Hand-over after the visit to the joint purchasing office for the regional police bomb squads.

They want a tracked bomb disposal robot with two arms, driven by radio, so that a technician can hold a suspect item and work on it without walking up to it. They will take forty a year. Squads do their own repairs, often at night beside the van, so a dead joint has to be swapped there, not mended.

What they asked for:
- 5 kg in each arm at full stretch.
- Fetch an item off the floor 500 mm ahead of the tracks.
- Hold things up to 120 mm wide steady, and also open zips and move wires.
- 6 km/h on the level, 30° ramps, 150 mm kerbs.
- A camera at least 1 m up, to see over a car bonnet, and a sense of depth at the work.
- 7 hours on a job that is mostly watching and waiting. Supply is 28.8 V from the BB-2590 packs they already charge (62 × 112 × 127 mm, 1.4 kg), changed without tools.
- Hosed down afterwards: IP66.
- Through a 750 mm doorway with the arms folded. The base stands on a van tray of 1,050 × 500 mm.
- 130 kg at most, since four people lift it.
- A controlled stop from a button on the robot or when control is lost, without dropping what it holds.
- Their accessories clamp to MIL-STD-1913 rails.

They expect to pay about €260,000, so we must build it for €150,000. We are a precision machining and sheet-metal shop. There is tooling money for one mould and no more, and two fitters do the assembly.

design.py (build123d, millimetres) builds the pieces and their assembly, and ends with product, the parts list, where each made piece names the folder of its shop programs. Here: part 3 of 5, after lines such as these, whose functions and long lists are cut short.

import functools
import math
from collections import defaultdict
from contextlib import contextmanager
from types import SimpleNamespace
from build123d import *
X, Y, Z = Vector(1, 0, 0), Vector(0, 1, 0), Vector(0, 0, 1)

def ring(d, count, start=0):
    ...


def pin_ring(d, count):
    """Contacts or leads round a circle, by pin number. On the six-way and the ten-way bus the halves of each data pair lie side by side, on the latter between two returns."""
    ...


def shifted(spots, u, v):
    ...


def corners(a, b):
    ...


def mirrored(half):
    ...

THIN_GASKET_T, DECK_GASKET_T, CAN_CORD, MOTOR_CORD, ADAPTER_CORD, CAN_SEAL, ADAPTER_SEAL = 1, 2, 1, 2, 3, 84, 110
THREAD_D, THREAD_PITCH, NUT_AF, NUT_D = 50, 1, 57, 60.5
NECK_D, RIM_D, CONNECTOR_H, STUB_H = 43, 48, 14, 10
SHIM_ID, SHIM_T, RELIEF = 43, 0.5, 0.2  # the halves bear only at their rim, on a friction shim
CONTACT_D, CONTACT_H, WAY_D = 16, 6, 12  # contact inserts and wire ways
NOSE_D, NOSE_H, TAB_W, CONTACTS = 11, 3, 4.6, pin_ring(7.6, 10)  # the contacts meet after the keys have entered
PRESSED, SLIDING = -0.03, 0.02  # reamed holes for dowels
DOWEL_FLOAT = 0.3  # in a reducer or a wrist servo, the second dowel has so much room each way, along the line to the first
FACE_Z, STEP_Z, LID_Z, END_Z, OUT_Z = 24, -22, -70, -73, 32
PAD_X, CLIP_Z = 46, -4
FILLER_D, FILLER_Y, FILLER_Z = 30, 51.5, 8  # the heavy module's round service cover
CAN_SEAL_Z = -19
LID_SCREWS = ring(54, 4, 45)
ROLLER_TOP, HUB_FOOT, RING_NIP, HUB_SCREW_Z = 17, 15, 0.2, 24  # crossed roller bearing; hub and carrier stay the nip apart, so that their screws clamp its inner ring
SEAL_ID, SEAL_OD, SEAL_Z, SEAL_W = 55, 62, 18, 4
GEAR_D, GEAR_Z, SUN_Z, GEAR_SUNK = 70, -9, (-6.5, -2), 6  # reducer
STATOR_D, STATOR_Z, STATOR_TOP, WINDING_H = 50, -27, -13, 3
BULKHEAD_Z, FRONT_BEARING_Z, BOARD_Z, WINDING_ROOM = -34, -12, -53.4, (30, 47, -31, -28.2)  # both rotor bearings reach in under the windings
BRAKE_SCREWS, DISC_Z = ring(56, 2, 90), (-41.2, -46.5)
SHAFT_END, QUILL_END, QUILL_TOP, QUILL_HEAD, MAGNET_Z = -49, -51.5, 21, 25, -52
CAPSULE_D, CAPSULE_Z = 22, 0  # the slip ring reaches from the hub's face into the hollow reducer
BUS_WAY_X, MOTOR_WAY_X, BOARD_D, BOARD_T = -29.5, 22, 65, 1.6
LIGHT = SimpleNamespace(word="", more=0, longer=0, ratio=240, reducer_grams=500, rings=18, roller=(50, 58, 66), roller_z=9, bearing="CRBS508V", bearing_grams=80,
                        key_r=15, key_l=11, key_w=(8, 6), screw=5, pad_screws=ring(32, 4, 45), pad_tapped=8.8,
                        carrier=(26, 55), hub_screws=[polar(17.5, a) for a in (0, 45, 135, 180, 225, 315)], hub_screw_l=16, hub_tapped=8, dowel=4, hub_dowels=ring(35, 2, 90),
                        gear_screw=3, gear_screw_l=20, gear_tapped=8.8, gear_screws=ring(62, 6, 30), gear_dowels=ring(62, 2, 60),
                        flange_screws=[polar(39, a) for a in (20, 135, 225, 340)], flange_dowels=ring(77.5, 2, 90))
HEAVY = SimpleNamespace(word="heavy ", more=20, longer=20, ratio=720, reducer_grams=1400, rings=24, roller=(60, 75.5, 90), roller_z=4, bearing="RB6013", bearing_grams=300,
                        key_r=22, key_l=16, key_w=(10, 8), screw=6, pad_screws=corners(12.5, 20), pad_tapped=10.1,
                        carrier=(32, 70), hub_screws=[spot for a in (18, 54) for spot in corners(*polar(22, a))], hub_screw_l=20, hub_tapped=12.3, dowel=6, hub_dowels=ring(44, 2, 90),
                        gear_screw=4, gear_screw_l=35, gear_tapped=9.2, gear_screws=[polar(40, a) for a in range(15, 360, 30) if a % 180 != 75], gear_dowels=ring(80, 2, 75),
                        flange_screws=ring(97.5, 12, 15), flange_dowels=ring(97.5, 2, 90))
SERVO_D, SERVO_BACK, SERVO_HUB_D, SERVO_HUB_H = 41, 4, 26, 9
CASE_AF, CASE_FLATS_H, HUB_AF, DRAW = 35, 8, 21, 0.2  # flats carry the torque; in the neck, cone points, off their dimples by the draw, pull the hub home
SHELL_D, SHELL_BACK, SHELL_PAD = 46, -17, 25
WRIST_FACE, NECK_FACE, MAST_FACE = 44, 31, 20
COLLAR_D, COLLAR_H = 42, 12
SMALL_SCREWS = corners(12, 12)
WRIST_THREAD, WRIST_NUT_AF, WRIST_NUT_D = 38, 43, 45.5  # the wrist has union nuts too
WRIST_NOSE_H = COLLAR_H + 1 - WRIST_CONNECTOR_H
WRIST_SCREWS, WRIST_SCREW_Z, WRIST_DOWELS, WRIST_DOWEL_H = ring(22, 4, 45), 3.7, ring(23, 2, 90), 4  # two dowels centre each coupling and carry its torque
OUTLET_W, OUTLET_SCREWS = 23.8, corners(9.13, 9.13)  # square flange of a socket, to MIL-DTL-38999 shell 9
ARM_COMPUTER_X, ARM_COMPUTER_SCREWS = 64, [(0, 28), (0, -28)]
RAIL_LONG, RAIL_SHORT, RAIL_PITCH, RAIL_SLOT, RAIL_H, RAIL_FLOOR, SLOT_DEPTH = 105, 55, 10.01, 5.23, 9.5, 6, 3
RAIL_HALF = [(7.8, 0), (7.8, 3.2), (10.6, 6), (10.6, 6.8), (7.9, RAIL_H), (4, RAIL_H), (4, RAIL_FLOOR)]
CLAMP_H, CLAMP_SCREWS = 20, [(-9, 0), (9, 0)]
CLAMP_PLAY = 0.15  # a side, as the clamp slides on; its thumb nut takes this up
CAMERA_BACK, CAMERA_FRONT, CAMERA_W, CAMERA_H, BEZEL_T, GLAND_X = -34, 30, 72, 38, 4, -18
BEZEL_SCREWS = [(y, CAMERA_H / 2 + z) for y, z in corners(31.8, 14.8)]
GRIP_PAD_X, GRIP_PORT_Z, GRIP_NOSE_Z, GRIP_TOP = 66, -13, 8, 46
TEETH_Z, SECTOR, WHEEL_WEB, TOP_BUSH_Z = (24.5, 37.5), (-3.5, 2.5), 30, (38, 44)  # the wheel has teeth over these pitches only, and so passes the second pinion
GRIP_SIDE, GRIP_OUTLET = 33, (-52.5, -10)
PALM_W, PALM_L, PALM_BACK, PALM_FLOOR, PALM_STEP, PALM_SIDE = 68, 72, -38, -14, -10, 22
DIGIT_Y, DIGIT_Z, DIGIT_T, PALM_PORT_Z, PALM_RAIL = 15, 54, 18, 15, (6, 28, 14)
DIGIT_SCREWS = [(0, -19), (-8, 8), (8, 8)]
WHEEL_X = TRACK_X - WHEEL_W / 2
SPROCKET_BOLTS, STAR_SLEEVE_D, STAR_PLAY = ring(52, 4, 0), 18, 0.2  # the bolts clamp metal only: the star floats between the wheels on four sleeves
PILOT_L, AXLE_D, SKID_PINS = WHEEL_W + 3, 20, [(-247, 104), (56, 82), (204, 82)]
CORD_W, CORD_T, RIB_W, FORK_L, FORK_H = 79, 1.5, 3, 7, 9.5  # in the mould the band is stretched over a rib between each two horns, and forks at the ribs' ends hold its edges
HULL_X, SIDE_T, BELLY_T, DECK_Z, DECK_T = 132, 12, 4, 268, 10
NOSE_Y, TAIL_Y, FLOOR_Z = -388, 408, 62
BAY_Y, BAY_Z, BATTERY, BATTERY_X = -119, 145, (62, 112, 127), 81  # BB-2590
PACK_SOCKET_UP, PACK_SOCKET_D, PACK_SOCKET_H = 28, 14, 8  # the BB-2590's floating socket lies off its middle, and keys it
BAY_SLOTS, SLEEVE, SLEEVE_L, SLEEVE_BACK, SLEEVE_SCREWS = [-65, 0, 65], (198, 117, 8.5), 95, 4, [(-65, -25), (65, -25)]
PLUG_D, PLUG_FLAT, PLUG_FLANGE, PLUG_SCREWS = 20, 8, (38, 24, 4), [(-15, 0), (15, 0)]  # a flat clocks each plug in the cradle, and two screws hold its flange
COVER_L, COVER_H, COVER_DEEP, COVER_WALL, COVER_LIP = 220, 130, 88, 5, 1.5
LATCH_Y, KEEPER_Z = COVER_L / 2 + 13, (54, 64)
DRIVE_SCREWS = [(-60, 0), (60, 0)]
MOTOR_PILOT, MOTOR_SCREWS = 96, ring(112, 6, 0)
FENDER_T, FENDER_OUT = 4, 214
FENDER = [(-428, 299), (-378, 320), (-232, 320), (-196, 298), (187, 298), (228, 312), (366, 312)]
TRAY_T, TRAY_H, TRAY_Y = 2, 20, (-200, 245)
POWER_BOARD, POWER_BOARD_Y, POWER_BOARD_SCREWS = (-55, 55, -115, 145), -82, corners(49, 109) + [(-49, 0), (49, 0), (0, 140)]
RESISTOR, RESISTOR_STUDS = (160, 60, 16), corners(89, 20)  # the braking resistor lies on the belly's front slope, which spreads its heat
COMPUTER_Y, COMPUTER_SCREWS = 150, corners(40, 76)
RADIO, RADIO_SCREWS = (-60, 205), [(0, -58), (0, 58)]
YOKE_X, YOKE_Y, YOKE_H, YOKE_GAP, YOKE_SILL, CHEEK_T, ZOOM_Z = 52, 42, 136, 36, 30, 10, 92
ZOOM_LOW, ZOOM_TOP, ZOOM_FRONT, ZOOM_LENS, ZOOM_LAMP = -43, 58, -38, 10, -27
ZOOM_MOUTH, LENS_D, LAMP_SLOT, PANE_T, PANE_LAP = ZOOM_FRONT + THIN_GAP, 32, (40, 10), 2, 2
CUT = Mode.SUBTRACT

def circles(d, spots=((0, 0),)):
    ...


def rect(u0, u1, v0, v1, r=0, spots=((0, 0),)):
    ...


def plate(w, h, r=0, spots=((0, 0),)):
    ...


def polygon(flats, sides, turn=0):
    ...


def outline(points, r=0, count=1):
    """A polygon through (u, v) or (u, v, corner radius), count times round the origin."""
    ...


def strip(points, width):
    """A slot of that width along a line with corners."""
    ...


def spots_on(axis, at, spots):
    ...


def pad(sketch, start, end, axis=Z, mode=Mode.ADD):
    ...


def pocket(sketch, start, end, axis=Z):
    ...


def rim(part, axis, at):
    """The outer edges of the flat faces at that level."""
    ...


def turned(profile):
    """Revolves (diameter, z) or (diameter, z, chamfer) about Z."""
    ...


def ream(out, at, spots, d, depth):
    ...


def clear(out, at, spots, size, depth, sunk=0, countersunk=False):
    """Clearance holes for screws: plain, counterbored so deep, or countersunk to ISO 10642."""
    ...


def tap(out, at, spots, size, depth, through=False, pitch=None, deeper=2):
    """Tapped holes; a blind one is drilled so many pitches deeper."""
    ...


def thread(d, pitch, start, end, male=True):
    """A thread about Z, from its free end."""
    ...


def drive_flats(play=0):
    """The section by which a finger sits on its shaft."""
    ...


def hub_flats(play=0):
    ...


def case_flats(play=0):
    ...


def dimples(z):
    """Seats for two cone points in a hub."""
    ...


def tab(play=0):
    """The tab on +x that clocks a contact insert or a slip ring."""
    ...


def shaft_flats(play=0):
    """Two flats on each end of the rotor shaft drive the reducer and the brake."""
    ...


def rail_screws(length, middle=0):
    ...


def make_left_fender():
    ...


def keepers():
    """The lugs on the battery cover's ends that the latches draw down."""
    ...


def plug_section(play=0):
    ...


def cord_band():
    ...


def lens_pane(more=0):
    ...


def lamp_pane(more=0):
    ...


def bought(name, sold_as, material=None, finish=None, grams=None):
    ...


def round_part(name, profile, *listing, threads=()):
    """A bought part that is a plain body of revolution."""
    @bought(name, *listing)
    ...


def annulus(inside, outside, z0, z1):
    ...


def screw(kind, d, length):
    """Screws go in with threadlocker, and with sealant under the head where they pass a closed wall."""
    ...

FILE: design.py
@bought("Deck insert", "closed-end threaded bush, M8 inside, M12 x 1 outside", "stainless steel 304", "stainless steel", 9)
def make_deck_insert():
    with BuildPart() as p:
        turned([(0, -16), (12, -16, 0.8), (12, 0), (0, 0)])
        thread(12, 1, -16, 0)
        tap(Z, 0, [(0, 0)], 8, 12)
    return p.part


def o_ring(name, bore, cord):
    @bought(name, f"ORING {bore}x{cord}", "rubber NBR", "black rubber")
    def make():
        with BuildPart() as p:
            Torus((bore + cord) / 2, cord / 2)
        return p.part


def dowel_seats(out, at, spots, d, depth=7):
    """A hole for one dowel and a radial slot of the same width for the other: both carry torque, whatever their distance."""
    hole, slot = map(Vector, spots)
    along = (slot - hole).normalized() * DOWEL_FLOAT
    ream(out, at, spots[:1], d + SLIDING, depth)
    pocket(strip([slot - along, slot + along], d + SLIDING), at, at - out.Z * depth)


def module_gear(size, torque):
    """Reducer, output bearing, seals, shim and slip ring of one size of module. The reducers are built to order, in bearing steel at 61 HRC.
    Light: planets 4:1, then two discs 5.5 wide on 61 pins at radius 27. Heavy: planets 16:1, then two discs 10.5 wide on 46 pins at radius 34.5. The pins bear 1700 MPa at rated torque and 2950 at shock."""
    more, (bore, race, outside), (hollow, carrier_d), sized = size.more, size.roller, size.carrier, lambda name: (size.word + name).capitalize()
    seat, end, nose, top = size.roller_z + size.longer, HUB_FOOT - RING_NIP + size.longer, FRONT_BEARING_Z - 0.5, OUT_Z + size.longer
    unit, bearing = f"hollow planetary cycloidal reducer set {GEAR_D + more} x {end - nose:.0f}, {size.ratio}:1, {torque} Nm peak, {2.5 * torque:.0f} Nm shock", f"crossed roller bearing {size.bearing}"
    slip_ring = f"capsule slip ring {CAPSULE_D} x {top - CAPSULE_Z} with socket face and lead tube, {size.rings} rings of 2 A, {size.rings // 2 - 2} for each pole and two 100 ohm pairs"

    @bought(sized("reducer ring"), unit, "bearing steel 100Cr6", "steel", round(0.44 * size.reducer_grams))
    def make_ring():
        with BuildPart() as p:
            turned([(24.02, nose, 0.3), (29, nose), (29, GEAR_Z), (GEAR_D - 0.04 + more, GEAR_Z), (GEAR_D - 0.04 + more, seat - 3), (outside - 0.2, seat - 3), (outside - 0.2, seat),
                    (race + 3, seat), (race + 3, seat - 1), (carrier_d + 0.4, seat - 1), (carrier_d + 0.4, SUN_Z[0] - 0.5), (24.02, SUN_Z[0] - 0.5)])
            clear(Z, seat, size.gear_screws, size.gear_screw, seat - GEAR_Z, sunk=GEAR_SUNK)
            dowel_seats(-Z, GEAR_Z, size.gear_dowels, size.dowel)
        return p.part

    @bought(sized("reducer carrier"), unit, "bearing steel 100Cr6", "blackened steel", round(0.56 * size.reducer_grams))
    def make_carrier():
        with BuildPart() as p:
            turned([(24.4, SUN_Z[0]), (carrier_d, SUN_Z[0]), (carrier_d, seat), (bore, seat), (bore, end, 0.4), (hollow, end, 0.4), (hollow, SUN_Z[1]), (24.4, SUN_Z[1])])
            tap(Z, end, size.hub_screws, size.screw, size.hub_tapped)
            dowel_seats(Z, end, size.hub_dowels, size.dowel)
        return p.part

    @bought(sized("reducer sun"), unit, "bearing steel 100Cr6", "steel", 10)
    def make_sun():
        with BuildPart() as p:
            pad(circles(24) - shaft_flats(0.04), *SUN_Z)
        return p.part

    @bought(sized("slip ring case"), slip_ring, "brass C360", "black plastic", size.rings)
    def make_case():
        body, neck, roof = CAPSULE_D - 0.04, CONTACT_D - 0.04, top - CONTACT_H
        with BuildPart() as p:
            turned([(7.1, CAPSULE_Z), (body, CAPSULE_Z), (body, roof), (neck, roof), (neck, top), (0, top), (0, top - 4), (10.1, top - 4), (10.1, CAPSULE_Z + 2), (7.1, CAPSULE_Z + 2)])
            pad(tab(0.1), roof, top)
            socket_nose(p, top)
        return p.part

    round_part(sized("slip ring core"), [(0, CAPSULE_Z - 3), (6.8, CAPSULE_Z - 3), (6.8, BOARD_Z - BOARD_T), (7.6, BOARD_Z - BOARD_T), (7.6, CAPSULE_Z - 1), (7, CAPSULE_Z - 1), (7, CAPSULE_Z + 2.05), (10, CAPSULE_Z + 2.05), (10, top - 4.05), (0, top - 4.05)],
               slip_ring, "brass C360", "brass", size.rings)
    round_part(sized("roller outer ring"), annulus(race + 0.1, outside, size.roller_z, ROLLER_TOP), bearing, "bearing steel 100Cr6", "steel", round(0.54 * size.bearing_grams))
    round_part(sized("roller inner ring"), annulus(bore, race, size.roller_z, ROLLER_TOP), bearing, "bearing steel 100Cr6", "steel", round(0.46 * size.bearing_grams))
    round_part(sized("lip seal"), annulus(SEAL_ID + more, SEAL_OD + more, SEAL_Z, SEAL_Z + SEAL_W), f"shaft seal {SEAL_ID + more}x{SEAL_OD + more}x{SEAL_W}", "rubber NBR", "black rubber", 5)
    round_part(sized("friction shim"), annulus(SHIM_ID + more, RIM_D - 0.4 + more, CONNECTOR_H - SHIM_T, CONNECTOR_H),
               f"diamond and nickel coated friction shim {SHIM_ID + more} x {RIM_D - 0.4 + more} x {SHIM_T}, friction 0.5", "spring steel", "steel", 1.3 + more / 40)
    o_ring(sized("can seal"), CAN_SEAL + more, CAN_CORD)


def socket_nose(p, face):
    pad(circles(NOSE_D), face, face + NOSE_H)
    chamfer(rim(p.part, Z, face + NOSE_H), 0.5)
    pocket(circles(1.05, CONTACTS), face, face + NOSE_H)


@bought("Socket insert", "sealed socket insert, 6 x 6 A and 2 pairs, with leads or solder cups", "brass C360", "brass", 4)
def make_socket_insert():
    with BuildPart() as p:
        pad(circles(CONTACT_D - 0.04) + tab(0.1), -CONTACT_H, 0)
        socket_nose(p, 0)
    return p.part


@bought("Pin insert", "sealed pin insert, 6 x 6 A and 2 pairs, with leads or solder cups", "brass C360", "brass", 4)
def make_pin_insert():
    with BuildPart() as p:
        pad(circles(CONTACT_D - 0.04) + tab(0.1), -CONTACT_H, 0)
        pocket(circles(NOSE_D + 0.2), 0, -NOSE_H - 0.2)
        pad(circles(1, CONTACTS), -NOSE_H - 0.2, -0.5)
    return p.part


# Inside each module
ARM_DRIVE, HEAVY_DRIVE, GRIP_DRIVE = (100, 120, 60), (300, 350, 20), (80, 100, 10)  # rated, peak, speed: 0.54 Nm x ratio x 0.78, at most 2400 rpm; the grip's current is limited
MOTOR, BRAKE = "frameless brushless motor 50x14, 28 V 4.9 A 120 W, 0.54 Nm, 1.7 Nm peak", "spring-applied brake 24 V 5 W, 0.5 Nm"

module_gear(LIGHT, ARM_DRIVE[1])
module_gear(HEAVY, HEAVY_DRIVE[1])
o_ring("Cap seal", 64, 1.5)
round_part("Stator", [(32, STATOR_Z - WINDING_H), (46, STATOR_Z - WINDING_H), (46, STATOR_Z), (STATOR_D - 0.04, STATOR_Z), (STATOR_D - 0.04, STATOR_TOP), (46, STATOR_TOP), (46, STATOR_TOP + WINDING_H), (32, STATOR_TOP + WINDING_H)],
           MOTOR, "copper", "copper", 90)
round_part("Rotor", annulus(22, 31, STATOR_Z, STATOR_TOP), MOTOR, "steel C45", "blackened steel", 35)
round_part("Rotor bearing outer ring", annulus(18, 24, 0, 5), "BEARING 6802")
round_part("Rotor bearing inner ring", annulus(15, 17.9, 0, 5), "BEARING 6802")
round_part("Rotor encoder ring", [(15, DISC_Z[1]), (35, DISC_Z[1]), (35, MAGNET_Z), (23.4, MAGNET_Z), (23.4, SHAFT_END), (15, SHAFT_END)],
           "multipole nonius encoder ring 35, absolute, on a nut M15 x 0.5", "sintered steel", "dark grey", 14, threads=[(15, 0.5, DISC_Z[1], SHAFT_END, False)])


@bought("Joint encoder ring", "multipole nonius encoder ring 22.6, absolute, on a nut M10 x 0.5", "sintered steel", "dark grey", 4)
def make_joint_encoder_ring():
    top = SHAFT_END - 0.4
    with BuildPart() as p:
        turned([(10, top), (22.6, top), (22.6, MAGNET_Z), (8.2, MAGNET_Z), (8.2, QUILL_END), (10, QUILL_END)])
        pocket(plate(11, 1.2), MAGNET_Z, QUILL_END)  # for a screwdriver
        thread(10, 0.5, top, QUILL_END, male=False)
    return p.part


@bought("Tool fuse", "resettable fuse 4 A 36 V, radial leads", "PA6", "#d9b430 plastic", 1)
def make_tool_fuse():
    with BuildPart() as p:
        pad(rect(-15, 0, -7, 7, 2), 0, 3)
    return p.part


@bought("Brake", BRAKE, "steel C45", "blackened steel", 75)
def make_brake():
    with BuildPart() as p:
        turned([(21, BULKHEAD_Z), (38, BULKHEAD_Z), (38, -46), (30.4, -46), (30.4, -41), (21, -41)])
        pad(strip(BRAKE_SCREWS, 9) - circles(30), BULKHEAD_Z, BULKHEAD_Z - 3)
        clear(-Z, BULKHEAD_Z - 3, BRAKE_SCREWS, 4, 3)
    return p.part


@bought("Brake disc", BRAKE, "steel C45", "steel", 12)
def make_brake_disc():
    with BuildPart() as p:
        pad(circles(30) - shaft_flats(0.04), *DISC_Z)
    return p.part


def spacer(name, length):
    @bought(name, f"hexagon spacer M3 x {length}, male and female", "brass C360", "nickel", length / 5)
    def make():
        with BuildPart() as p:
            pad(polygon(5, 6), 0, length)
            pad(circles(3), 0, -6)
            thread(3, 0.5, -6, 0)
            tap(Z, length, [(0, 0)], 3, 6)
        return p.part


spacer("Long spacer", 15)
spacer("Short spacer", 8)


def servo(name, face, torque, grams, flats=True, nose=False):
    """A sealed hollow servo with its own driver, encoders, brake and slip ring; the bus plugs into its back and its hub."""
    unit = f"servo actuator {SERVO_D} x {face - SERVO_BACK}, 28 V, strain wave gear, brake, slip ring, {torque} Nm peak"

    @bought(f"{name} servo case", unit, "aluminium 6061-T6", "black anodised aluminium", grams)
    def make_case():
        with BuildPart() as p:
            turned([(0, SERVO_BACK), (SERVO_D - 0.05, SERVO_BACK, 0.4), (SERVO_D - 0.05, face), (SERVO_HUB_D + 0.1, face), (SERVO_HUB_D + 0.1, face - 8), (0, face - 8)])
            pocket(plate(10, 12, spots=[(8, 0)]), SERVO_BACK, SERVO_BACK + 7)
            if flats:
                pocket(circles(SHELL_D) - case_flats(0.1), SERVO_BACK, SERVO_BACK + CASE_FLATS_H + 0.3)
            for out in (Y, -Y):
                tap(out, out.Y * SERVO_D / 2, [(0, face - 10)], 4, 6.6, through=True)
        return p.part

    @bought(f"{name} servo hub", unit, "stainless steel 304", "steel", 50 if nose else 35)
    def make_hub():
        with BuildPart() as p:
            pad(circles(SERVO_HUB_D - 0.05), face - 7.9, face + (0.5 if flats else SERVO_HUB_H))
            if nose:
                pad(circles(WRIST_THREAD), face + 0.5, face + WRIST_NOSE_H)
                chamfer(rim(p.part, Z, face + WRIST_NOSE_H), 0.7)
                dowel_seats(Z, face + WRIST_NOSE_H, WRIST_DOWELS, 4, WRIST_DOWEL_H + 0.2)
                thread(WRIST_THREAD, THREAD_PITCH, face + WRIST_NOSE_H, face + 0.5)
            elif flats:
                pad(hub_flats(0.05), face, face + SERVO_HUB_H)
                dimples(face + 5 - DRAW)
            else:
                for out in (Y, -Y):
                    tap(out, out.Y * SERVO_HUB_D / 2, [(0, face + 5)], 3, 7)
            pocket(plate(12, 9), face + SERVO_HUB_H, face + SERVO_HUB_H - 9)
        return p.part


SERVO_DRIVES, DIGIT_DRIVE = {"Wrist": (15, 30, 80), "Neck": (2, 5, 90), "Mast": (1, 3, 60)}, (8, 14, 38)  # rated, peak, speed
servo("Wrist", WRIST_FACE, SERVO_DRIVES["Wrist"][1], 240, nose=True)
servo("Neck", NECK_FACE, SERVO_DRIVES["Neck"][1], 140)
servo("Mast", MAST_FACE, SERVO_DRIVES["Mast"][1], 80, flats=False)
DIGIT_SERVO = f"worm gear servo actuator 28 V, self-locking, {DIGIT_DRIVE[1]} Nm peak"


@bought("Digit servo case", DIGIT_SERVO, "aluminium 6061-T6", "black anodised aluminium", 110)
def make_digit_servo_case():
    with BuildPart() as p:
        pad(rect(-13.5, 13.5, -25, 13, 6), PALM_FLOOR - 22, PALM_FLOOR, X)
        pocket(circles(12.1), PALM_FLOOR, PALM_FLOOR - 16, X)
        tap(X, PALM_FLOOR, DIGIT_SCREWS, 3, 8)
    return p.part


@bought("Digit servo shaft", DIGIT_SERVO, "stainless steel 304", "steel", 25)
def make_digit_servo_shaft():
    with BuildPart() as p:
        pad(circles(12), -20.9, 0)
        pad(drive_flats(0.06), 0, DIGIT_T - 0.2)
        tap(Z, DIGIT_T - 0.2, [(0, 0)], 5, 12)
    return p.part


# Circular connectors, glands and plugs; each seals on its own O-ring under its shoulder
round_part("Panel socket", [(0, -5), (14, -5), (14, 0), (19, 0), (19, 3), (14, 3), (14, 11), (0, 11)], "circular panel socket M14, 6 way, IP67", "aluminium 6061-T6", "#23408e paint", 8, threads=[(14, 1, -5, 0), (14, 1, 11, 5)])
round_part("Cable plug", [(0, 11), (14, 11), (14, 5), (19, 5, 0.8), (19, 18, 0.8), (16, 18), (16, 24), (18, 24), (18, 36, 1), (12, 38), (8, 56), (0, 56)], "circular cable plug M14, 6 way, IP67", "PA6", "black plastic", 18, threads=[(14, 1, 5, 11, False)])
round_part("Dust cap", [(0, 11), (14, 11), (14, 5), (19, 5, 0.8), (19, 16, 1.5), (5, 16), (5, 18), (0, 18)], "dust cap M14", "PA6", "black plastic", 4, threads=[(14, 1, 5, 11, False)])
round_part("Blanking plug", [(0, -6), (14, -6), (14, 0), (18, 0), (18, 2.5, 0.8), (0, 2.5)], "blanking plug M14 x 1", "PA6", "black plastic", 2, threads=[(14, 1, -6, 0)])
round_part("Service cover", [(0, -6), (14, -6), (14, 0), (FILLER_D, 0), (FILLER_D, 3, 1), (0, 3)], f"blanking plug M14 x 1 with a flat head of {FILLER_D}", "PA6", "black plastic", 4, threads=[(14, 1, -6, 0)])
round_part("Breather", [(0, -6), (14, -6), (14, 0), (17, 0), (17, 7, 1.5), (0, 7)], "pressure equalising vent M14 x 1", "PA6", "#a02820 plastic", 3, threads=[(14, 1, -6, 0)])
round_part("Cable grommet", [(7, -BELLY_T), (WAY_D, -BELLY_T, 0.5), (WAY_D, 0), (16, 0), (16, 2, 0.6), (7, 2, 0.6)], "push-in cable grommet 12 x 7", "rubber EPDM", "black rubber", 1)
round_part("Gland", [(5, -5), (10, -5), (10, 0), (13, 0), (13, 3), (11, 3), (11, 10, 1.5), (5, 10)], "cable gland M10 x 1", "brass C360", "nickel", 6, threads=[(10, 1, -5, 0)])


@bought("Flange socket", "circular socket M14 with square flange and gasket, 6 way, IP67", "aluminium 6061-T6", "#1c2a52 paint", 10)
def make_flange_socket():
    with BuildPart() as p:
        turned([(0, -5), (WAY_D - 0.2, -5, 0.5), (WAY_D - 0.2, 0), (14, 0), (14, 11), (0, 11)])
        pad(plate(OUTLET_W, OUTLET_W, 2.5), 0, 2)
        clear(Z, 2, OUTLET_SCREWS, 3, 2)
        thread(14, 1, 11, 5)
    return p.part


@bought("Deck plug", "circular cable plug M14, angled boot, IP67", "PA6", "black plastic", 40)
def make_deck_plug():
    with BuildPart() as p:
        turned([(0, 11), (14, 11), (14, 5), (22, 5, 1), (22, 26, 1), (17, 26), (17, 48), (22, 52), (22, 78, 4), (0, 78)])
        pad(circles(14, [(0, 64)]), 0, 34, Y)
        pad(circles(9, [(0, 64)]), 34, 48, Y)
        thread(14, 1, 5, 11, male=False)
    return p.part


@bought("Hull vent", "pressure relief vent M20 x 1.5, IP67", "PA6", "black plastic", 20)
def make_hull_vent():
    with BuildPart() as p:
        turned([(0, -8), (20, -8), (20, 0), (28, 0), (28, 14, 2), (0, 14)])
        pad(polygon(36, 6, 30), 0, 8)
        thread(20, 1.5, -8, 0)
    return p.part


# Cameras and lamps
@bought("Rail clamp", "MIL-STD-1913 rail clamp with riser", "aluminium 6061-T6", "black anodised aluminium", 35)
def make_rail_clamp():
    with BuildPart() as p:
        jaw = [(y + CLAMP_PLAY, z) for y, z in RAIL_HALF[:5]]
        pad(rect(-15, 15, 2.5, CLAMP_H, 2) - outline(mirrored(jaw)), -15, 15, X)
        pad(circles(13, [(0, 10)]), 15, 23, Y)
        clear(-Z, RAIL_H, CLAMP_SCREWS, 3, CLAMP_H - RAIL_H, sunk=4)
    return p.part


@bought("Camera module", "stereo network camera, 100BASE-T1, with LED lamps, 28 V 4 W", "ABS", "dark grey plastic", 60)
def make_camera_module():
    with BuildPart() as p:
        pad(rect(-26, 26, 5, 31, 3), CAMERA_BACK + 8, CAMERA_FRONT - 4, X)
        pad(circles(12, [(-18, 19), (18, 19)]) + circles(5, shifted(corners(5, 5), 0, 19)), CAMERA_FRONT - 4, CAMERA_FRONT - 0.5, X)
        tap(-Z, 5, CLAMP_SCREWS, 3, 6)
    return p.part


@bought("Camera window", "window glass 57.6 x 25.6 x 2", "glass", "clear", 7)
def make_camera_window():
    with BuildPart() as p:
        pad(plate(57.6, 25.6, 6, [(0, CAMERA_H / 2)]), CAMERA_FRONT, CAMERA_FRONT + 2, X)
    return p.part


@bought("Zoom camera", "network zoom camera block 120x with LED bar, 28 V 8 W", "ABS", "#454b50 plastic", 230)
def make_zoom_camera():
    with BuildPart() as p:
        pad(rect(-18, 16, -34, 34, 3), ZOOM_FRONT + 4, YOKE_Y - 8, Y)
        pad(lens_pane(-0.2) + lamp_pane(-0.2), ZOOM_FRONT + 4, ZOOM_FRONT, Y)
        pad(lens_pane(-3) + circles(7, [(9 * k - 13.5, ZOOM_LAMP) for k in range(4)]), ZOOM_FRONT, ZOOM_FRONT - 1.5, Y)
        tap(Y, YOKE_Y - 8, [(0, -5), (0, 25)], 3, 6)
    return p.part


def zoom_window(name, sold_as, pane, grams):
    @bought(name, sold_as, "glass", "clear", grams)
    def make():
        with BuildPart() as p:
            pad(pane(PANE_LAP), -YOKE_Y, PANE_T - YOKE_Y, Y)
        return p.part


zoom_window("Lens window", "window glass 36 x 2, round", lens_pane, 5)
zoom_window("Lamp window", "window glass 44 x 14 x 2", lamp_pane, 3)


@bought("Panoramic camera", "panoramic network camera, 28 V 6 W", "ABS", "black plastic", 330)
def make_panoramic_camera():
    with BuildPart() as p:
        pad(plate(52, 30, 10), 0, 18)
        pad(plate(60, 38, 14), 18, 132)
        pad(plate(54, 32, 14), 132, 194)
        fillet(rim(p.part, Z, 194), 10)
        with Locations((0, -9, 158), (0, 9, 158)):
            Sphere(15)
        pad(circles(6), 0, -8)
        thread(6, 1, -8, 0)
    return p.part


@bought("Twin lamp", "twin LED lamp 28 V 10 W", "aluminium 6061-T6", "chrome", 45)
def make_twin_lamp():
    with BuildPart() as p:
        pad(strip([(-15, 0), (15, 0)], 33.8), -16, 0)
        with Locations((-15, 0, -4), (15, 0, -4)):
            Cone(3, 13, 8, mode=CUT)
    return p.part


@bought("Driving camera", "sealed network driving camera 28 V 2 W", "aluminium 6061-T6", "black anodised aluminium", 35)
def make_driving_camera():
    with BuildPart() as p:
        turned([(0, -16), (25.9, -16), (25.9, 0), (30, 0), (30, 4, 1), (18, 4), (16, 2), (0, 3)])
        pad(circles(3.8, ring(23, 4, 45)) - circles(1.5, ring(23, 4, 45)), 4, 5)  # the screws of its lens ring
    return p.part


round_part("Rod antenna", [(0, 15), (12, 15), (12, 0), (15, 0), (15, -22), (19, -24), (19, -92), (24, -94), (19, -98), (19, -116), (24, -118), (19, -122), (19, -325, 1), (0, -325)], "rod antenna 2.2 GHz, 50 ohm, bulkhead mount", "ABS", "black plastic", 110, threads=[(12, 1, 15, 0)])
round_part("Whip antenna", [(0, -28), (12, -28), (12, 0), (16, 0), (16, 6), (12, 8), (12, 210), (18, 212), (18, 235, 1.5), (0, 235)], "whip antenna, 50 ohm, bulkhead mount", "ABS", "black plastic", 60, threads=[(12, 1, -28, 0)])

# Running gear, bushes and pins
GEARMOTOR = "brushless planetary gear motor 28 V 800 W, 24:1, 1.5 Nm/A at the flange, with brake, encoder and shaft seal"
round_part("Idler bearing outer ring", annulus(27.1, 42, 0, 12), "BEARING 6004")
round_part("Idler bearing inner ring", annulus(20, 27, 0, 12), "BEARING 6004")
round_part("Finger bush", annulus(12, 16, GRIP_NOSE_Z, FACE_Z), "plain bronze bush 12x16x16", "phosphor bronze", "bronze", 10)
round_part("Cover bush", annulus(12, 16, *TOP_BUSH_Z), "plain bronze bush 12x16x6", "phosphor bronze", "bronze", 4)
round_part("Tilt bush", annulus(12.05, 16, 0, 8), "sintered bronze bush 12x16x8", "sintered bronze", "bronze", 5)
o_ring("Motor seal", MOTOR_PILOT, MOTOR_CORD)
o_ring("Adapter seal", ADAPTER_SEAL, ADAPTER_CORD)


def dowel(d, length, *listing):
    """Dowels, bushes and lip seals are sold oversize, and are drawn at the nominal size."""
    round_part(f"Dowel {d}x{length}", [(0, 0), (d, 0, 0.4), (d, length, 0.4), (0, length)], *listing or (f"ISO2338 {d}x{length}", "stainless steel 304"))


dowel(4, 10, "hardened dowel pin 4 x 10, ISO 8734", "bearing steel 100Cr6", "steel", 1)
dowel(4, 16, "hardened dowel pin 4 x 16, ISO 8734", "bearing steel 100Cr6", "steel", 1.6)
dowel(6, 12, "hardened dowel pin 6 x 12, ISO 8734", "bearing steel 100Cr6", "steel", 2.6)
dowel(6, 8, "hardened dowel pin 6 x 8, ISO 8734", "bearing steel 100Cr6", "blackened steel", 1.7)
dowel(4, 20)
dowel(5, 36)
dowel(10, 20)
dowel(12, 24)


@bought("Track motor", GEARMOTOR, "steel C45", "black paint", 3900)
def make_track_motor():
    with BuildPart() as p:
        turned([(0, -124), (90, -124, 3), (90, -52), (MOTOR_PILOT - 0.12, -52), (MOTOR_PILOT - 0.12, 0), (126, 0), (126, 6), (68.2, 6), (68.2, -14), (0, -14)])
        clear(Z, 6, MOTOR_SCREWS, 6, 6)
    return p.part


@bought("Track motor flange", GEARMOTOR, "steel C45", "steel", 800)
def make_track_motor_flange():
    face = WHEEL_X - HULL_X
    with BuildPart() as p:
        turned([(0, -13.9), (68, -13.9), (68, face), (25.95, face), (25.95, face + PILOT_L, 1.5), (0, face + PILOT_L)])
        tap(Z, face, SPROCKET_BOLTS, 8, 17)
        tap(Z, face + PILOT_L, [(0, 0)], 8, 14)
    return p.part


def edge_trim(name, side):
    @bought(name, "rubber edge trim, U profile for 4 mm, 500 long", "rubber EPDM", "black rubber", 25)
    def make():
        shelf = make_left_fender()
        with BuildPart() as p:
            pad(strip(shifted(FENDER[2:-1], 0, FENDER_T / 2), FENDER_T + 4), FENDER_OUT - 9, FENDER_OUT + 2, X)
            add(shelf, mode=CUT)
            if side < 0:
                mirror(about=Plane.YZ, mode=Mode.REPLACE)
        return p.part


edge_trim("Left edge trim", 1)
edge_trim("Right edge trim", -1)


@bought("Track cord", f"endless band of aramid cords, sealed in half-cured rubber, {CORD_W} x {CORD_T} x 2039", "PA6", "black plastic", 280)
def make_track_cord():
    with BuildPart() as p:
        pad(cord_band(), -CORD_W / 2, CORD_W / 2, X)
    return p.part


# Supply and control
round_part("Stop button", [(0, -34), (20, -34), (20, -12), (22, -12), (22, 0), (30, 0), (30, 8), (20, 8), (20, 16), (38, 16), (38, 26, 4), (0, 26)], "latching emergency stop switch 22 mm, two break contacts, IP67", "PA6", "#c0281e plastic", 45, threads=[(22, 1.5, -12, 0)])
round_part("Power switch", [(0, -30), (20, -30), (20, -12), (22, -12), (22, 0), (28, 0), (28, 4, 1), (20, 4), (20, 6, 1), (0, 6)], "latching push switch 22 mm, 36 V 10 A, IP67", "PA6", "black plastic", 30, threads=[(22, 1.5, -12, 0)])


def pack_socket(play=0):
    """The BB-2590's round socket; its key turns the floating insert true before the pins meet."""
    return circles(PACK_SOCKET_D + play) + plate(2.4 + play, 3 + play, spots=[(0, PACK_SOCKET_D / 2)])


@bought("Battery plug", "battery plug SC-C-179492 for BB-2590, keyed, with flange and leads, 10 A", "PA6", "black plastic", 15)
def make_battery_plug():
    with BuildPart() as p:
        pad(plug_section(), -14, -SLEEVE_BACK)
        pad(plate(*PLUG_FLANGE), -SLEEVE_BACK, 2 - SLEEVE_BACK)
        pad(pack_socket(), 2 - SLEEVE_BACK, PACK_SOCKET_H)
        chamfer(rim(p.part, Z, PACK_SOCKET_H), 1)
        clear(Z, 2 - SLEEVE_BACK, PLUG_SCREWS, 3, 2, countersunk=True)
    return p.part


@bought("Battery", "lithium-ion battery pack BB-2590, 28.8 V 294 Wh, with protection and thermistor", "ABS", "#4b5320 plastic", 1400)
def make_battery():
    with BuildPart() as p:
        pad(plate(*BATTERY[:2], 6), 0, BATTERY[2])
        pocket(Pos(0, PACK_SOCKET_UP) * pack_socket(0.15), 0, PACK_SOCKET_H)
    return p.part


@bought("Cover latch", "over-centre draw latch clip", "stainless steel 304", "stainless steel", 45)
def make_cover_latch():
    wall = COVER_L / 2
    with BuildPart() as p:
        pad(outline([(wall, 0), (LATCH_Y + 6, 0), (LATCH_Y + 6, 3), (wall + 3, 3), (wall + 3, 36), (wall + 7, 44), (wall + 7, 74), (wall, 78)]), -13, 13, Y)
        pocket(keepers(), *KEEPER_Z)
        clear(Z, 3, [(LATCH_Y, 0)], 5, 3)
    return p.part


def boxed_unit(name, size, flange, screws, screw_size, *listing, fins=0):
    """An electronic unit in its case, on a 3 mm mounting flange."""
    @bought(name, *listing)
    def make():
        with BuildPart() as p:
            pad(plate(*flange, 3), 0, 3)
            pad(plate(*size[:2], 3), 3, size[2])
            if fins:
                pocket(plate(6, 5, spots=[(s * size[0] / 2, 10 * (k - (fins - 1) / 2)) for s in (-1, 1) for k in range(fins)]), 8, size[2])
            clear(Z, 3, screws, screw_size, 3)
        return p.part


DRIVE_H, COMPUTER_H, RADIO_H = 28, 40, 75
boxed_unit("Track drive", (104, 84, DRIVE_H), (132, 84), DRIVE_SCREWS, 4, "brushless servo drive 60 V 35 A, 70 A peak, CAN, two-channel quick stop and safe torque off, brake output with its own supply", "aluminium 6061-T6", "#2a4d8f paint", 380)
boxed_unit("Base computer", (100, 140, COMPUTER_H), (100, 162), COMPUTER_SCREWS, 3, "rugged computer with network switch, CAN, inertial sensor and two current-limited watchdog outputs, 28 V 25 W", "aluminium 6061-T6", "dark grey paint", 850)
boxed_unit("Braking resistor", RESISTOR, (194, RESISTOR[1]), RESISTOR_STUDS, 6, "flat aluminium-cased braking resistor 1.5 ohm, 820 W for a minute", "aluminium 6061-T6", "aluminium", 330)
boxed_unit("Arm computer", (54, 46, 18), (54, 64), ARM_COMPUTER_SCREWS, 3, "embedded computer with five CAN channels and a five-port 100BASE-T1 switch, 28 V 10 W", "aluminium 6061-T6", "dark grey paint", 110)
boxed_unit("Radio", (50, 100, RADIO_H), (50, 128), RADIO_SCREWS, 5, "mesh network radio 28 V 20 W, IP67", "aluminium 6061-T6", "black anodised aluminium", 620, fins=8)


# ======== Placing, joining and wiring the copies, in the order of assembly
PLACES, BODIES, ORDERS = defaultdict(list), defaultdict(list, chassis=[]), [[]]
JOINS, JOINTS, COUPLES, DRIVES, TOOLS, HARNESSES, LANYARDS, SOCKETS = [], [], [], [], [], [], [], {}
FLIP, HALF_TURN = Rot(180, 0, 0), Rot(0, 0, 180)


def frame(origin, z_dir, x_dir=None):
    return Plane(origin, x_dir=x_dir, z_dir=z_dir).location


class Site:
    """A frame on a body."""

    def __init__(self, place, body):
        self.place, self.body = place, body

    def at(self, place=Location(), body=None):
        return Site(self.place * place, body or self.body)

    def point(self, *xyz):
        return (self.place * Pos(*xyz)).position

    def points(self, *spots):
        return [self.point(*spot) for spot in spots]

    def way(self, direction):
        return self.point(*direction) - self.place.position

    def copy(self, name):
        PLACES[name].append(self.place)
        BODIES[self.body].append(f"{name}-{len(PLACES[name])}")
        return BODIES[self.body][-1]

    def step(self, copies, way=Z, travel=100, path=None):
        ORDERS[-1].append({"put": copies, **({"path": [self.way(move) for move in path]} if path else {"from": self.way(way), "travel": travel})})
        return copies

    def put(self, name, way=Z, travel=100, path=None, **joins):
        copy, = self.step([self.copy(name)], way, travel, path)
        JOINS.extend([copy, other, how] for how, other in joins.items())
        return copy

    def fasten(self, name, out, at, spots, travel=45, **joins):
        """Screws, pins or spacers that stand on the face at that level."""
        copies = self.step([self.at(frame(mouth, out)).copy(name) for mouth in spots_on(out, at, spots)], out, travel)
        JOINS.extend([copy, other, how] for copy in copies for how, other in joins.items())
        return copies

    @contextmanager
    def group(self, name, way=Z, travel=100, path=None):
        """What is built aside, and then put on as one."""
        ORDERS.append([])
        yield
        steps = ORDERS.pop()
        ORDERS[-1].append({"group": name, "steps": steps})
        self.step(["@" + name], way, travel, path)

    def hinge(self, name, on, moves, limits=None, drawn=0):
        JOINTS.append({"name": name, "type": "hinge", "on": on, "moves": moves, "at": self.place.position, "axis": self.way(Z), **({"range": [limit - drawn for limit in limits]} if limits else {})})

    def plug(self, copy, by, at, out, row=Y):
        return {"on": copy, "by": by, "at": self.point(*at), "out": self.way(out), "row": self.way(row)}

    def leads(self, copy, at, out, count=6, spread=3.4):
        """The wires that a unit comes with, round a small circle."""
        exit = self.at(frame(at, out))
        return {"on": copy, "by": "lead", "at": self.point(*at), "out": self.way(out), **({"pins": {str(k + 1): exit.point(*spot, 0) for k, spot in enumerate(pin_ring(spread, count))}} if count else {})}


def drive(joint, by, rated, peak, speed, brake=True):
    DRIVES.append({"joint": joint, "by": list(by), "rated": rated, "peak": peak, "speed": speed, "brake": brake})


def header(board, ref):
    return {"board": board, "ref": ref, "keyed": "colour and label"}


# Rails:   BAT, 28.8 V from six packs, each through a 10 A fuse and an ideal diode on the power board. The packs are charged outside the robot
#          +28V, the drive rail, 40 A, through two contactors in series (100 A, 60 V DC). At each start the computer sees that the node between them is dead, closes K1,
#            sees that the rail stays dead, charges it through 2.2 ohm, and closes K2 on 3 V; a welded contact bars the start.
#            It goes through fuses to the two track drives (20 A each, set to draw 15) and to the arm bus (15 A). The computer keeps the sum under 40 A.
#            What the drives give back, 650 W at most down 45 degrees, goes through a chopper into the braking resistor, which takes 820 W at 35.1 V.
#            The hub board fuses each arm at 12 A, head and payload socket at 2 A and the arm computer at 1 A; a 4 A fuse in each forearm guards the thinner wires to wrist, gripper and sockets.
#            Upper body: brakes held at half voltage, boards, computer and cameras take 1.8 A, and the copper loss of all motors under full load 4 A. The arm computer shares
#            the other 9 A out as speed: two joints at rated torque and top speed, or both loaded arms and the post lifting at half speed.
#          AUX, 28.8 V 5 A, through the power switch to the stop channels' timers and the base computer, whose fused outputs feed lamps, driving cameras, radio, mast and tether socket.
#          +12V, +5V and +3V3 are made on each joint board.
# Stop:    two channels, each a watchdog output through its own contact of the button, go to the computer and to both track drives, which ramp down at 0.25 g when either opens.
#          After 1 s the power board's timers open the contactors, take the track drives' torque off, cut their brakes' supply (3 A fuse, from BAT) and drain the rail
#          into the braking resistor; under 18 V each joint board drops its brake and bridge. The watchdog outputs stay off until the operator resets them.
# Drives:  track motor, its encoder and brake: track drive, by phase leads and feedback cable; the drives hang on the computer's CAN.
#          module motor: joint board J3; brake: J4, behind a 0.5 A fuse, pulsed down to 24 V to lift and 12 V to hold; both encoder rings are read on the board; the bus enters at J1 and leaves by J2 and the slip ring.
#          wrist, digit, head and mast servos carry their own drivers, on the bus.
# CAN:     post, each arm, head and payload socket are five lines to the arm computer. Each has 120 ohm on the hub board, and the same switched on at its far end:
#          in the base computer, the thumb's servo, the gripper's joint board, the tilt servo and the payload.
# Sensors: the head camera and each wrist camera has its branch's video pair to itself, up to a port of the arm computer's switch; the post's pair links that to the base computer.
#          Driving, zoom and panoramic cameras hang on the base computer's switch.
def bus(amps, power="AWG20", branch=None, ways=1):
    """The bus: so many wires for each pole, and two twisted pairs. On the hub board its nets have their branch's name."""
    supply, own = (f"{branch}>+28V", lambda net: f"{branch}_{net}>{net}") if branch else ("+28V", str)
    return [*[(supply, f"{power} PTFE red", amps / ways)] * ways, (own("CAN_H"), "AWG26 PTFE yellow", 0.05), (own("VID_P"), "AWG26 PTFE white", 0.05),
            *[("GND", f"{power} PTFE black", amps / ways)] * ways, (own("CAN_L"), "AWG26 PTFE green", 0.05), (own("VID_N"), "AWG26 PTFE blue", 0.05)]


TRUNK_BUS, ARM_BUS, SERVO_BUS, SPUR_BUS, BUS_PLUG = bus(15, ways=3), bus(12, ways=3), bus(3.6, "AWG22"), bus(0.6, "AWG22"), "Nano-Fit 2x3"  # no supply wire is thinner than its fuse allows
BRANCHES = {"J2": "RIGHT_ARM", "J3": "LEFT_ARM", "J4": "HEAD", "J6": "PAYLOAD"}
LINES = ["", *[branch + "_" for branch in BRANCHES.values()]]
PHASES = [(net, f"AWG20 PTFE {colour}", 4.9) for net, colour in (("U", "brown"), ("V", "orange"), ("W", "grey"))]
PICO_LOCK = {"amps": 6.5, "mm2": 0.53}  # Molex Pico-Lock 2.0 with AWG20
BRAKE_PAIR = [("COIL", "AWG26 PTFE red", 0.25), ("BRAKE", "AWG26 PTFE violet", 0.25)]
COMPUTER_LINK = [core for pole, colour, signals in (("AUX", "red", "RUN_A RUN_B PRECHARGE CLOSE SENSE"), ("GND", "black", "STOP_A STOP_B SENSE_BETWEEN SENSE_RAIL"))
                 for core in [(pole, f"AWG20 PTFE {colour}", 3.5), *[(net, "AWG26 PTFE white", 0.03) for net in signals.split()]]]
DRIVE_STOP = [(net, f"AWG22 PTFE {colour}", amps) for net, colour, amps in (("STOP_A", "yellow", 0.01), ("SAFE_A", "white", 0.02), ("LIFT", "red", 0.5), ("STOP_B", "orange", 0.01), ("SAFE_B", "grey", 0.02), ("GND", "black", 0.5))]
FREE = {  # free lengths of the runs; those to the deck let it stand on edge beside the hull
    "front lamp": 380, "front lamp fore": 170, "front camera": 385, "front camera fore": 170, "rear lamp": 190, "rear lamp aft": 75, "rear camera": 200, "rear camera aft": 75,
    "computer supply": 130, "computer supply fore": 170, "battery 1": 80, "battery 2": 85, "battery 3": 115, "stop": 400, "stop aft": 270, "stop fore": 105,
    "power switch": 400, "power switch aft": 270, "power switch fore": 105,
    "track supply": 130, "track phases": 150, "track feedback": 65, "track feedback aft": 122, "track control": 100, "track stop": 105, "braking resistor": 125, "braking resistor fore": 235,
    "mast socket": 440, "panorama socket": 420, "radio socket": 440, "tether socket": 480, "arm tail": 76, "arm feed": 400, "arm power": 115, "arm data": 170,
    "radio": 70, "mast": 410, "mast low": 390, "mast high": 235, "mast gland": 70, "yoke": 150, "zoom camera": 58, "panorama": 340, "panorama low": 645, "panorama stalk": 125,
    "antenna 1": 290, "antenna 1 low": 398, "antenna 1 high": 195, "antenna 2": 310, "antenna 2 low": 398, "antenna 2 high": 210, "antenna 3": 330, "antenna 3 low": 398, "antenna 3 high": 128,
    "bus in": 105, "heavy bus in": 115, "bus out": 63, "motor": 42, "brake": 45,
    "gripper inlet": 14, "gripper board": 110, "gripper socket": 33,
    "post": 470, "right shoulder": 90, "left shoulder": 210, "arm computer": 115, "arm CAN": 100, "payload socket": 60, "head feed": 95, "neck link": 100, "neck": 80,
    "upper arm": 450, "forearm inlet": 75, "forearm gripper": 125, "forearm camera": 100, "forearm fuse": 29,
    "cranked forearm inlet": 70, "cranked forearm wrist": 210, "cranked forearm near": 35, "cranked forearm far": 75, "cranked forearm fuse": 24,
    "wrist": 50, "hand inlet": 37, "hand port": 75, "hand finger": 25, "hand thumb": 26,
    "head camera": 15, "head camera gland": 140, "hand camera": 15, "hand camera gland": 128, "gripper camera": 15, "gripper camera gland": 410,
}
BRAIDED_FROM = 200
PLAIN_PAIR, SCREENED_PAIR = {"kind": "2x0.13 twisted pair PTFE", "d": 1.6}, {"kind": "2x0.13 screened twisted pair PTFE", "d": 2.2}


def wires(cores, a="a", b="b"):
    return [[net, f"{a}.{pin}", f"{b}.{pin}", size, amps] for pin, (net, size, amps) in enumerate(cores, 1)]


def paired(conductors, runs):
    """Joins the halves of each data line into a 100 ohm twisted pair of its own. In a long harness each pair is screened, and the screen ends on the return beside it."""
    screened, plain, pairs = any(one["cover"] == "braid" for one in runs), [], defaultdict(list)
    for net, start, end, size, amps in conductors:
        (a, pin_a), (b, pin_b) = start.split("."), end.split(".")
        if net[-5:-2] in ("CAN", "VID"):
            pairs[net.split(">")[0][:-2], a, b].append([net, pin_a, pin_b, size.split()[-1], amps])
        else:
            plain.append([net, start, end, size, amps])
    return {"runs": runs, "wires": plain, "cables": [(SCREENED_PAIR if screened else PLAIN_PAIR) | {"from": a, "to": b, "cores": cores} for (_, a, b), cores in pairs.items()]}


def last_put():
    return ORDERS[-1][-1]["put"][0]


def harness(name, ends, after=None, threaded=True, **parts):
    """Laid right after the step just taken, unless another is named. One that is threaded through bores gets its plugs afterwards."""
    ends = {key: end | {"fitted_in_place": True} if threaded and end.get("by") not in ("lead", "solder") else end for key, end in ends.items()}
    HARNESSES.append({"name": name, "after": after or last_put(), "ends": ends, **parts})


def run(start, name, via, end):
    """Names among the points are holds."""
    return [start, FREE[name], *[entry for spot in via for entry in ([spot, FREE[f"{name} {spot}"]] if isinstance(spot, str) else [spot])], end]


def loose_run(*way):
    """Long runs of loose wires lie in a braided sleeve, short ones are twisted."""
    via = run(*way)
    return {"via": via, "cover": "braid" if sum(entry for entry in via if isinstance(entry, int)) > BRAIDED_FROM else "twisted"}


def loom(name, a, b, via, cores=ARM_BUS, holds=None, of="", **how):
    """Loose wires from pin to pin."""
    harness(f"{of} {name}".strip(), {"a": a, "b": b}, holds=holds or {}, **paired(wires(cores), [loose_run("a", name, via, "b")]), **how)


def cable(name, a, b, via, kind="hybrid power and Ethernet cable", d=5, amps=0.5, holds=None, of="", **how):
    """A ready-made cable."""
    harness(f"{of} {name}".strip(), {"a": a, "b": b}, holds=holds or {}, runs=[run("a", name, via, "b")], cables=[{"kind": f"black {kind}", "d": d, "from": "a", "to": "b", "amps": amps}], **how)


def soldered(end):
    """Where leads are threaded to a second insert or socket, they are soldered to it before it is pushed home."""
    steps = [step["put"] for step in ORDERS[-1] if "put" in step]
    return end | {"by": "solder", "after": steps[steps.index([end["on"]]) - 1][0]}


def branched(name, ends, fork, along, ways, conductors):
    """A harness that forks once, on the way from its inlet to its other ends."""
    runs = [loose_run(*(("inlet", f"{name} inlet", via, "y") if end == "inlet" else ("y", f"{name} {end}", via, end))) for end, via in ways.items()]
    harness(name, ends, holds={"y": {"at": fork, "along": along}}, **paired(conductors, runs))


def linked(kinds, a, b, cores=SERVO_BUS, pins=(SERVO_BUS, SERVO_BUS)):
    """The wires of these kinds, between two ends whose pins are those of a six-way or a ten-way bus."""
    return [[net, *[f"{end}.{[core[0] for core in order].index(net) + 1}" for end, order in zip((a, b), pins)], size, amps] for net, size, amps in cores if net.split("_")[0] in kinds.split()]


def tool_fuse(site, holder):
    return site.leads(site.put("Tool fuse", Y, 40, glue=holder), (0, 0, 1.5), X, 2, 1.6) | {"by": "solder"}


def fused(**loads):
    """The supply from a forearm's inlet through its fuse to the first pin of each of these ends."""
    return [["+28V", "inlet.1", "fuse.1", "AWG20 PTFE red", sum(loads.values())], *[["TOOL", "fuse.2", f"{end}.1", "AWG22 PTFE red", amps] for end, amps in loads.items()]]


def contact(site, holder, height, name):
    """Bonds a contact insert into a coupling, and gives the end of its leads; pins and sockets of the same number meet."""
    insert = site.at(Pos(0, 0, height)).put(name, Z, 20, glue=holder)
    hand = -1 if name == "Pin insert" else 1
    return site.leads(insert, (0, 0, height - CONTACT_H), -Z, 0) | {"pins": {str(k): site.point(0.7 * x, 0.7 * y * hand, height - CONTACT_H) for k, (x, y) in enumerate(CONTACTS, 1)}}


def connector(site, name="Black connector", size=LIGHT):
    """Connectors, stubs and the covers of the upper body are bedded in a hardening sealant, which also fills the play round the fixed keys; it is not drawn."""
    with site.group(f"connector {len(PLACES['Pin insert']) + 1}", Z, 30):
        neck = site.put(name)
        site.put((size.word + "friction shim").capitalize(), Z, 10, glue=neck)  # kept by three dabs at its bore
        site.put((size.word + "union nut").capitalize(), -Z, 30)
    site.fasten(screw("Cap", size.screw, 16), Z, CONNECTOR_H - size.screw - 0.5, size.pad_screws)
    return contact(site, neck, CONNECTOR_H, "Pin insert")


def stub(site, size=LIGHT):
    nose = site.put((size.word + "stub").capitalize(), Z, 30)
    site.fasten(screw("Cap", size.screw, 12), Z, STUB_H - size.screw - 0.5, size.pad_screws)
    return contact(site, nose, STUB_H, "Socket insert")

def socket(site, cover=None, name="Flange socket", hanging=None):
    """A socket: the end of its leads. A flange socket is pushed home, and its cap's lanyard hangs that way in a loop."""
    copy = site.put(name, Z, 30)
    SOCKETS[copy] = site.place.position
    if name == "Flange socket":
        site.fasten(screw("Button", 3, 6), Z, 2, OUTLET_SCREWS)
    if cover:
        site.put(cover, Z, 30)
    if hanging:
        loop = site.at(frame((0, 0, 0), Z, hanging))
        way = [((2.5, 0, 17), X), ((30, 3, 16), X), ((42, 7, 10), -Z), ((30, 10, 4), -X), ((OUTLET_W / 2 + 0.1, OUTLET_SCREWS[0][1], 2.3), -X)]
        LANYARDS.append({"d": 1, "finish": "stainless steel", "through": [[site.body, loop.point(*spot), loop.way(along)] for spot, along in way]})
    return site.leads(copy, (0, 0, -5), -Z)


def module(name, site, hub_body, angle, limits, rating=ARM_DRIVE, size=LIGHT, gripper=False):
    """Builds a joint module at the site, which is on its housing's body, and gives the site of its output face.
    It comes apart again: board, both encoder rings, brake, hub with slip ring, can and reducer are all screwed."""
    sized, heavy, more = lambda part: (size.word + part).capitalize(), size is HEAVY, size.more
    front, output, rotor, board_site = site.at(Pos(0, 0, size.longer)), site.at(Rot(0, 0, angle), hub_body), site.at(body=name + " rotor"), site.at(Pos(0, 0, BOARD_Z) * FLIP)
    hub = output.at(Pos(0, 0, size.longer))
    pin = "Dowel 6x12" if heavy else "Dowel 4x10"
    races = lambda z, way: site.step([s.at(Pos(0, 0, z)).copy(f"Rotor bearing {which} ring") for s, which in ((site, "outer"), (rotor, "inner"))], way, 50)
    shell = site.put("Gripper housing" if gripper else sized("joint housing"))
    front.put(sized("lip seal"), Z, 20, press=shell)
    if heavy:
        site.fasten("Service cover", Y, FILLER_Y, [(0, FILLER_Z)])
    site.step([front.copy(sized("roller outer ring")), hub.copy(sized("roller inner ring"))], -Z, 70)
    with site.group(name + " drive", -Z, 70):
        can = site.put(sized("motor can"))
        site.fasten("Dowel 4x10", Z, STEP_Z, size.flange_dowels, press=can)
        site.fasten(pin, Z, GEAR_Z - 5.5, size.gear_dowels, press=can)
        stator = site.put("Stator", Z, 40, glue=can)
        back = races(BULKHEAD_Z, -Z)
        with site.group(name + " rotor", Z, 60):
            shaft = rotor.put("Rotor shaft")
            magnets = rotor.put("Rotor", Z, 30, glue=shaft)
        fore = races(FRONT_BEARING_Z, Z)  # its outer ring floats in the reducer
        JOINS.extend([[back[0], can, "glue"], [back[1], shaft, "glue"], [fore[1], shaft, "glue"]])
        brake, _ = site.step([site.copy("Brake"), rotor.copy("Brake disc")], -Z, 50)
        site.fasten(screw("Cap", 4, 8), -Z, BULKHEAD_Z - 3, BRAKE_SCREWS)
        rotor.put("Rotor encoder ring", -Z, 40, glue=shaft)  # both rings take medium thread locker
        gear_ring, carrier, sun = site.step([site.copy(sized("reducer ring")), output.copy(sized("reducer carrier")), rotor.copy(sized("reducer sun"))], Z, 30)
        site.fasten(screw("Cap", size.gear_screw, size.gear_screw_l), Z, size.roller_z + size.longer - GEAR_SUNK, size.gear_screws)
        site.at(Pos(0, 0, CAN_SEAL_Z)).put(sized("can seal"), Z, 40)
    site.fasten(screw("Cap", size.gear_screw, 12), -Z, STEP_Z, size.flange_screws, 70)
    with site.group(name + " hub", Z, 95 + size.longer):
        nose = hub.put("Gripper wheel" if gripper else sized("output hub"))
        hub.fasten(pin, -Z, HUB_FOOT + 5.5, size.hub_dowels, press=nose)
        if not gripper:
            _, core = site.step([output.copy(sized("slip ring case")), site.copy(sized("slip ring core"))], -Z, 50)
        quill = output.put("Encoder tube", -Z, 90, press=nose)
    hub.fasten(screw("Cap", size.screw, size.hub_screw_l), Z, HUB_SCREW_Z, size.hub_screws)
    output.put("Joint encoder ring", -Z, 40, glue=quill)
    inlet = connector(site.at(frame((-GRIP_PAD_X, 0, GRIP_PORT_Z) if gripper else (-PAD_X - more / 2, 0, 0), -X, Z)), "Black connector" if gripper else sized("connector"), size)
    board = board_site.put("Joint board", Z, 40)
    board_site.fasten("Long spacer", Z, BOARD_T, LID_SCREWS)
    way_down = [site.point(BUS_WAY_X - 0.5, 0, -21), site.point(BUS_WAY_X, 0, -36), *board_site.points((-28.5, 0, 0), (-22, -1, 7), (-9, -4, 6))]
    if gripper:
        spare = soldered(socket(site.at(frame(spots_on(Y, GRIP_SIDE, [GRIP_OUTLET])[0], Y, X)), "Dust cap"))
        branched("gripper", {"inlet": inlet, "board": header(board, "J1"), "socket": spare}, site.point(-61, 0, -12), site.way(X), {"inlet": [], "board": [site.point(-42, 0, -10.5), *way_down], "socket": [site.point(GRIP_OUTLET[0], 8, GRIP_OUTLET[1])]},
                 linked("+28V GND CAN", "inlet", "board", bus(1.5, "AWG22"), (ARM_BUS, ARM_BUS)) + linked("+28V GND CAN", "inlet", "socket", SPUR_BUS, (ARM_BUS, SERVO_BUS)))
    else:
        JOINS.append([core, board, "glue"])  # a dab of silicone, which peels off when the board is changed
        cores, way_in = TRUNK_BUS if heavy else ARM_BUS, [(-54, 0, -1.5), (-48, 0, -7), (-45, 0, -13), (-37, 0, -15)] if heavy else [(-44, 0, -1.5), (-38, 0, -7), (-35, 0, -13.5)]
        loom(size.word + "bus in", inlet, header(board, "J1"), site.points(*way_in) + way_down, cores, of=name)
        loom("bus out", site.leads(core, (0, 0, CAPSULE_Z - 3), -Z, len(cores), 4.8), header(board, "J2"), site.points((0, 0, -20), (0, 0, BOARD_Z)), cores, of=name)
    loom("motor", site.leads(stator, (MOTOR_WAY_X - 0.8, 0, STATOR_Z - WINDING_H), -Z, 3, 1.8), header(board, "J3") | PICO_LOCK, site.points((MOTOR_WAY_X + 0.5, 0, -36)) + board_site.points((28, -1, 0), (26, -8, 4)), PHASES, of=name)
    loom("brake", site.leads(brake, (18, -6, -39), X, 2, 1), header(board, "J4"), board_site.points((27, 4, -8), (29, 3.5, 1), (24, 10, 5)), BRAKE_PAIR, of=name)
    with site.group(name + " cap", -Z, 30):
        site.put("End cap")
        site.at(Pos(0, 0, -67.5)).put("Cap seal", Z, 20)
        site.fasten(screw("Set", 4, 3), -Z, END_Z, [(0, 0)])
    site.fasten(screw("Flat", 3, 8), -Z, END_Z, LID_SCREWS)
    site.hinge(name, *((hub_body, site.body) if heavy else (site.body, hub_body)), limits, -angle if heavy else angle)
    site.hinge(name + " rotor", site.body, rotor.body)
    COUPLES.append({"follows": name + " rotor", "drive": name, "ratio": size.ratio if heavy else -size.ratio, "between": [sun, gear_ring if heavy else carrier], "unit": True})
    drive(name, (stator, magnets), *rating)
    return hub.at(Pos(0, 0, OUT_Z))


def square_to(site, distance):
    """The site of a module or servo whose side port stands on this face."""
    return site.at(frame((0, 0, distance), X, Z))


def servo_unit(name, site, kind, face, hub_body, angle, way=Z):
    """Puts a servo in, and gives the site of its collar's face and the ends of its two sockets."""
    hub = site.at(Rot(0, 0, angle), hub_body)
    pair = site.step([site.copy(f"{kind} servo case"), hub.copy(f"{kind} servo hub")], way, 70)
    drive(name, pair, *SERVO_DRIVES[kind])
    for out in (Y, -Y):
        site.fasten(screw("Button", 4, 8), out, out.Y * SHELL_D / 2, [(0, face - 10)])
    plugs = site.plug(pair[0], BUS_PLUG, (8, 0, SERVO_BACK + 7), -Z), hub.plug(pair[1], BUS_PLUG, (0, 0, face), Z, X)
    return hub.at(Pos(0, 0, face + 1 + COLLAR_H)), *[plug | {"after": pair[0]} for plug in plugs]


def hub_screws(face):
    """The two radial screws into a mast servo's hub."""
    for out in (Y, -Y):
        face.fasten(screw("Cap", 3, 10), out, out.Y * (COLLAR_D / 2 - 3.5), [(0, -8)])


def cone_points(face):
    """The two set screws that draw a hub into its seat, below the site of the collar's face."""
    for out in (Y, -Y):
        face.fasten("Cone point M5x10", out, out.Y * (SERVO_HUB_D / 2 - 2.5 + DRAW), [(0, -8)])


def collar(face, name):
    face.at(FLIP).put(name, Z, 30)
    face.at(FLIP).fasten(screw("Cap", 3, 12), Z, COLLAR_H - 4, SMALL_SCREWS)


def wrist_connector(face, nut):
    """Screws a connector, with its dowels and its captive nut, under the piece that stands on this face."""
    site = face.at(FLIP)
    with site.group(f"wrist connector {len(PLACES['Wrist connector']) + 1}", Z, 30):
        neck = site.put("Wrist connector")
        site.fasten("Dowel 4x16", Z, -WRIST_DOWEL_H, WRIST_DOWELS, press=neck)
        site.put(nut, -Z, 30)
    site.fasten(screw("Cap", 4, 10), Z, WRIST_SCREW_Z, WRIST_SCREWS)


def grip_pad(site, name, digit, thick, face, share=0.5):
    """Bonds a rubber pad so far along a digit's gripping face."""
    start, along = Vector(face[0]), Vector(face[1]) - Vector(face[0])
    site.at(frame(start + along * share + Z * thick / 2, along.cross(Z), along)).put(name, Z, 10, glue=digit)


def fit_rail(site, length):
    copy = site.put("Long rail" if length == RAIL_LONG else "Short rail", Z, 30)
    site.fasten(screw("Button", 4, 10), Z, RAIL_FLOOR, [(x, 0) for x in rail_screws(length)])
    return copy


def camera(name, site, rail_copy, port_site, via, way=X):
    """Clamps a camera on a rail, looking along the site's x, and plugs its cable into a socket."""
    case = site.at(Pos(0, 0, CLAMP_H))
    with site.group(name, way, 55):
        case.put("Camera case")
        unit = case.put("Camera module", X, 70)
        clamp = site.put("Rail clamp", -Z, 20)
        site.fasten(screw("Cap", 3, 16), -Z, RAIL_H + 4, CLAMP_SCREWS)
        gland = case.fasten("Gland", Y, CAMERA_W / 2, [(GLAND_X, CAMERA_H / 2)])[0]
        with case.group(name + " bezel", X, 20):
            case.put("Camera window", -X, 20, glue=case.put("Camera bezel"))
        case.fasten(screw("Button", 3, 10), X, CAMERA_FRONT + BEZEL_T, BEZEL_SCREWS)
    JOINS.append([clamp, rail_copy, "clamp"])
    cable(name, case.leads(unit, (GLAND_X, 26, CAMERA_H / 2), Y, 0), cable_plug(port_site), ["gland", *via], amps=0.2, holds={"gland": {"by": gland, "at": case.point(GLAND_X, CAMERA_W / 2 + 5, CAMERA_H / 2), "along": case.way(Y)}})


def cable_plug(site, name="Cable plug", at=(0, 0, 56), out=Z):
    seat = min(SOCKETS, key=lambda copy: (SOCKETS[copy] - site.place.position).length)
    return {"on": seat, "drawn": site.put(name, Z, 25), "by": "M12 6", "at": site.point(*at), "out": site.way(out)}


# ======== The base
CHASSIS = Site(Location(), "chassis")
SIDES = {"right": -1, "left": 1}
TRAY = CHASSIS.at(Pos(0, 0, FLOOR_Z + BELLY_T))
POWER, COMPUTER = TRAY.at(Pos(0, POWER_BOARD_Y, TRAY_H + 8)), TRAY.at(Pos(0, COMPUTER_Y, TRAY_H))
COMPUTER_SOCKETS = {"supply": (36, -58), "arm": (0, -58), "front lamp": (-18, -58), "front camera": (-36, -58), "right drive": (-36, -30), "left drive": (36, -30),
                    "radio": (-14, -10), "mast": (14, -10), "panorama": (14, 25), "tether": (-36, 58), "rear lamp": (18, 58), "rear camera": (-9, 58)}


def flank(s, y, z, x=HULL_X):
    """A site on one side of the hull: z outward, y up."""
    return CHASSIS.at(frame((s * x, y, z), X * s, Y * s))


def across(s, x, thickness):
    """The site of a plate that is drawn from x = 0, with its inner face at x."""
    return CHASSIS.at(Pos(x if s > 0 else -x - thickness, 0, 0))


def computer_socket(name, by="Nano-Fit 2x2"):
    return {**COMPUTER.plug("Base computer-1", by, (*COMPUTER_SOCKETS[name], COMPUTER_H), Z), "keyed": "colour and label"}
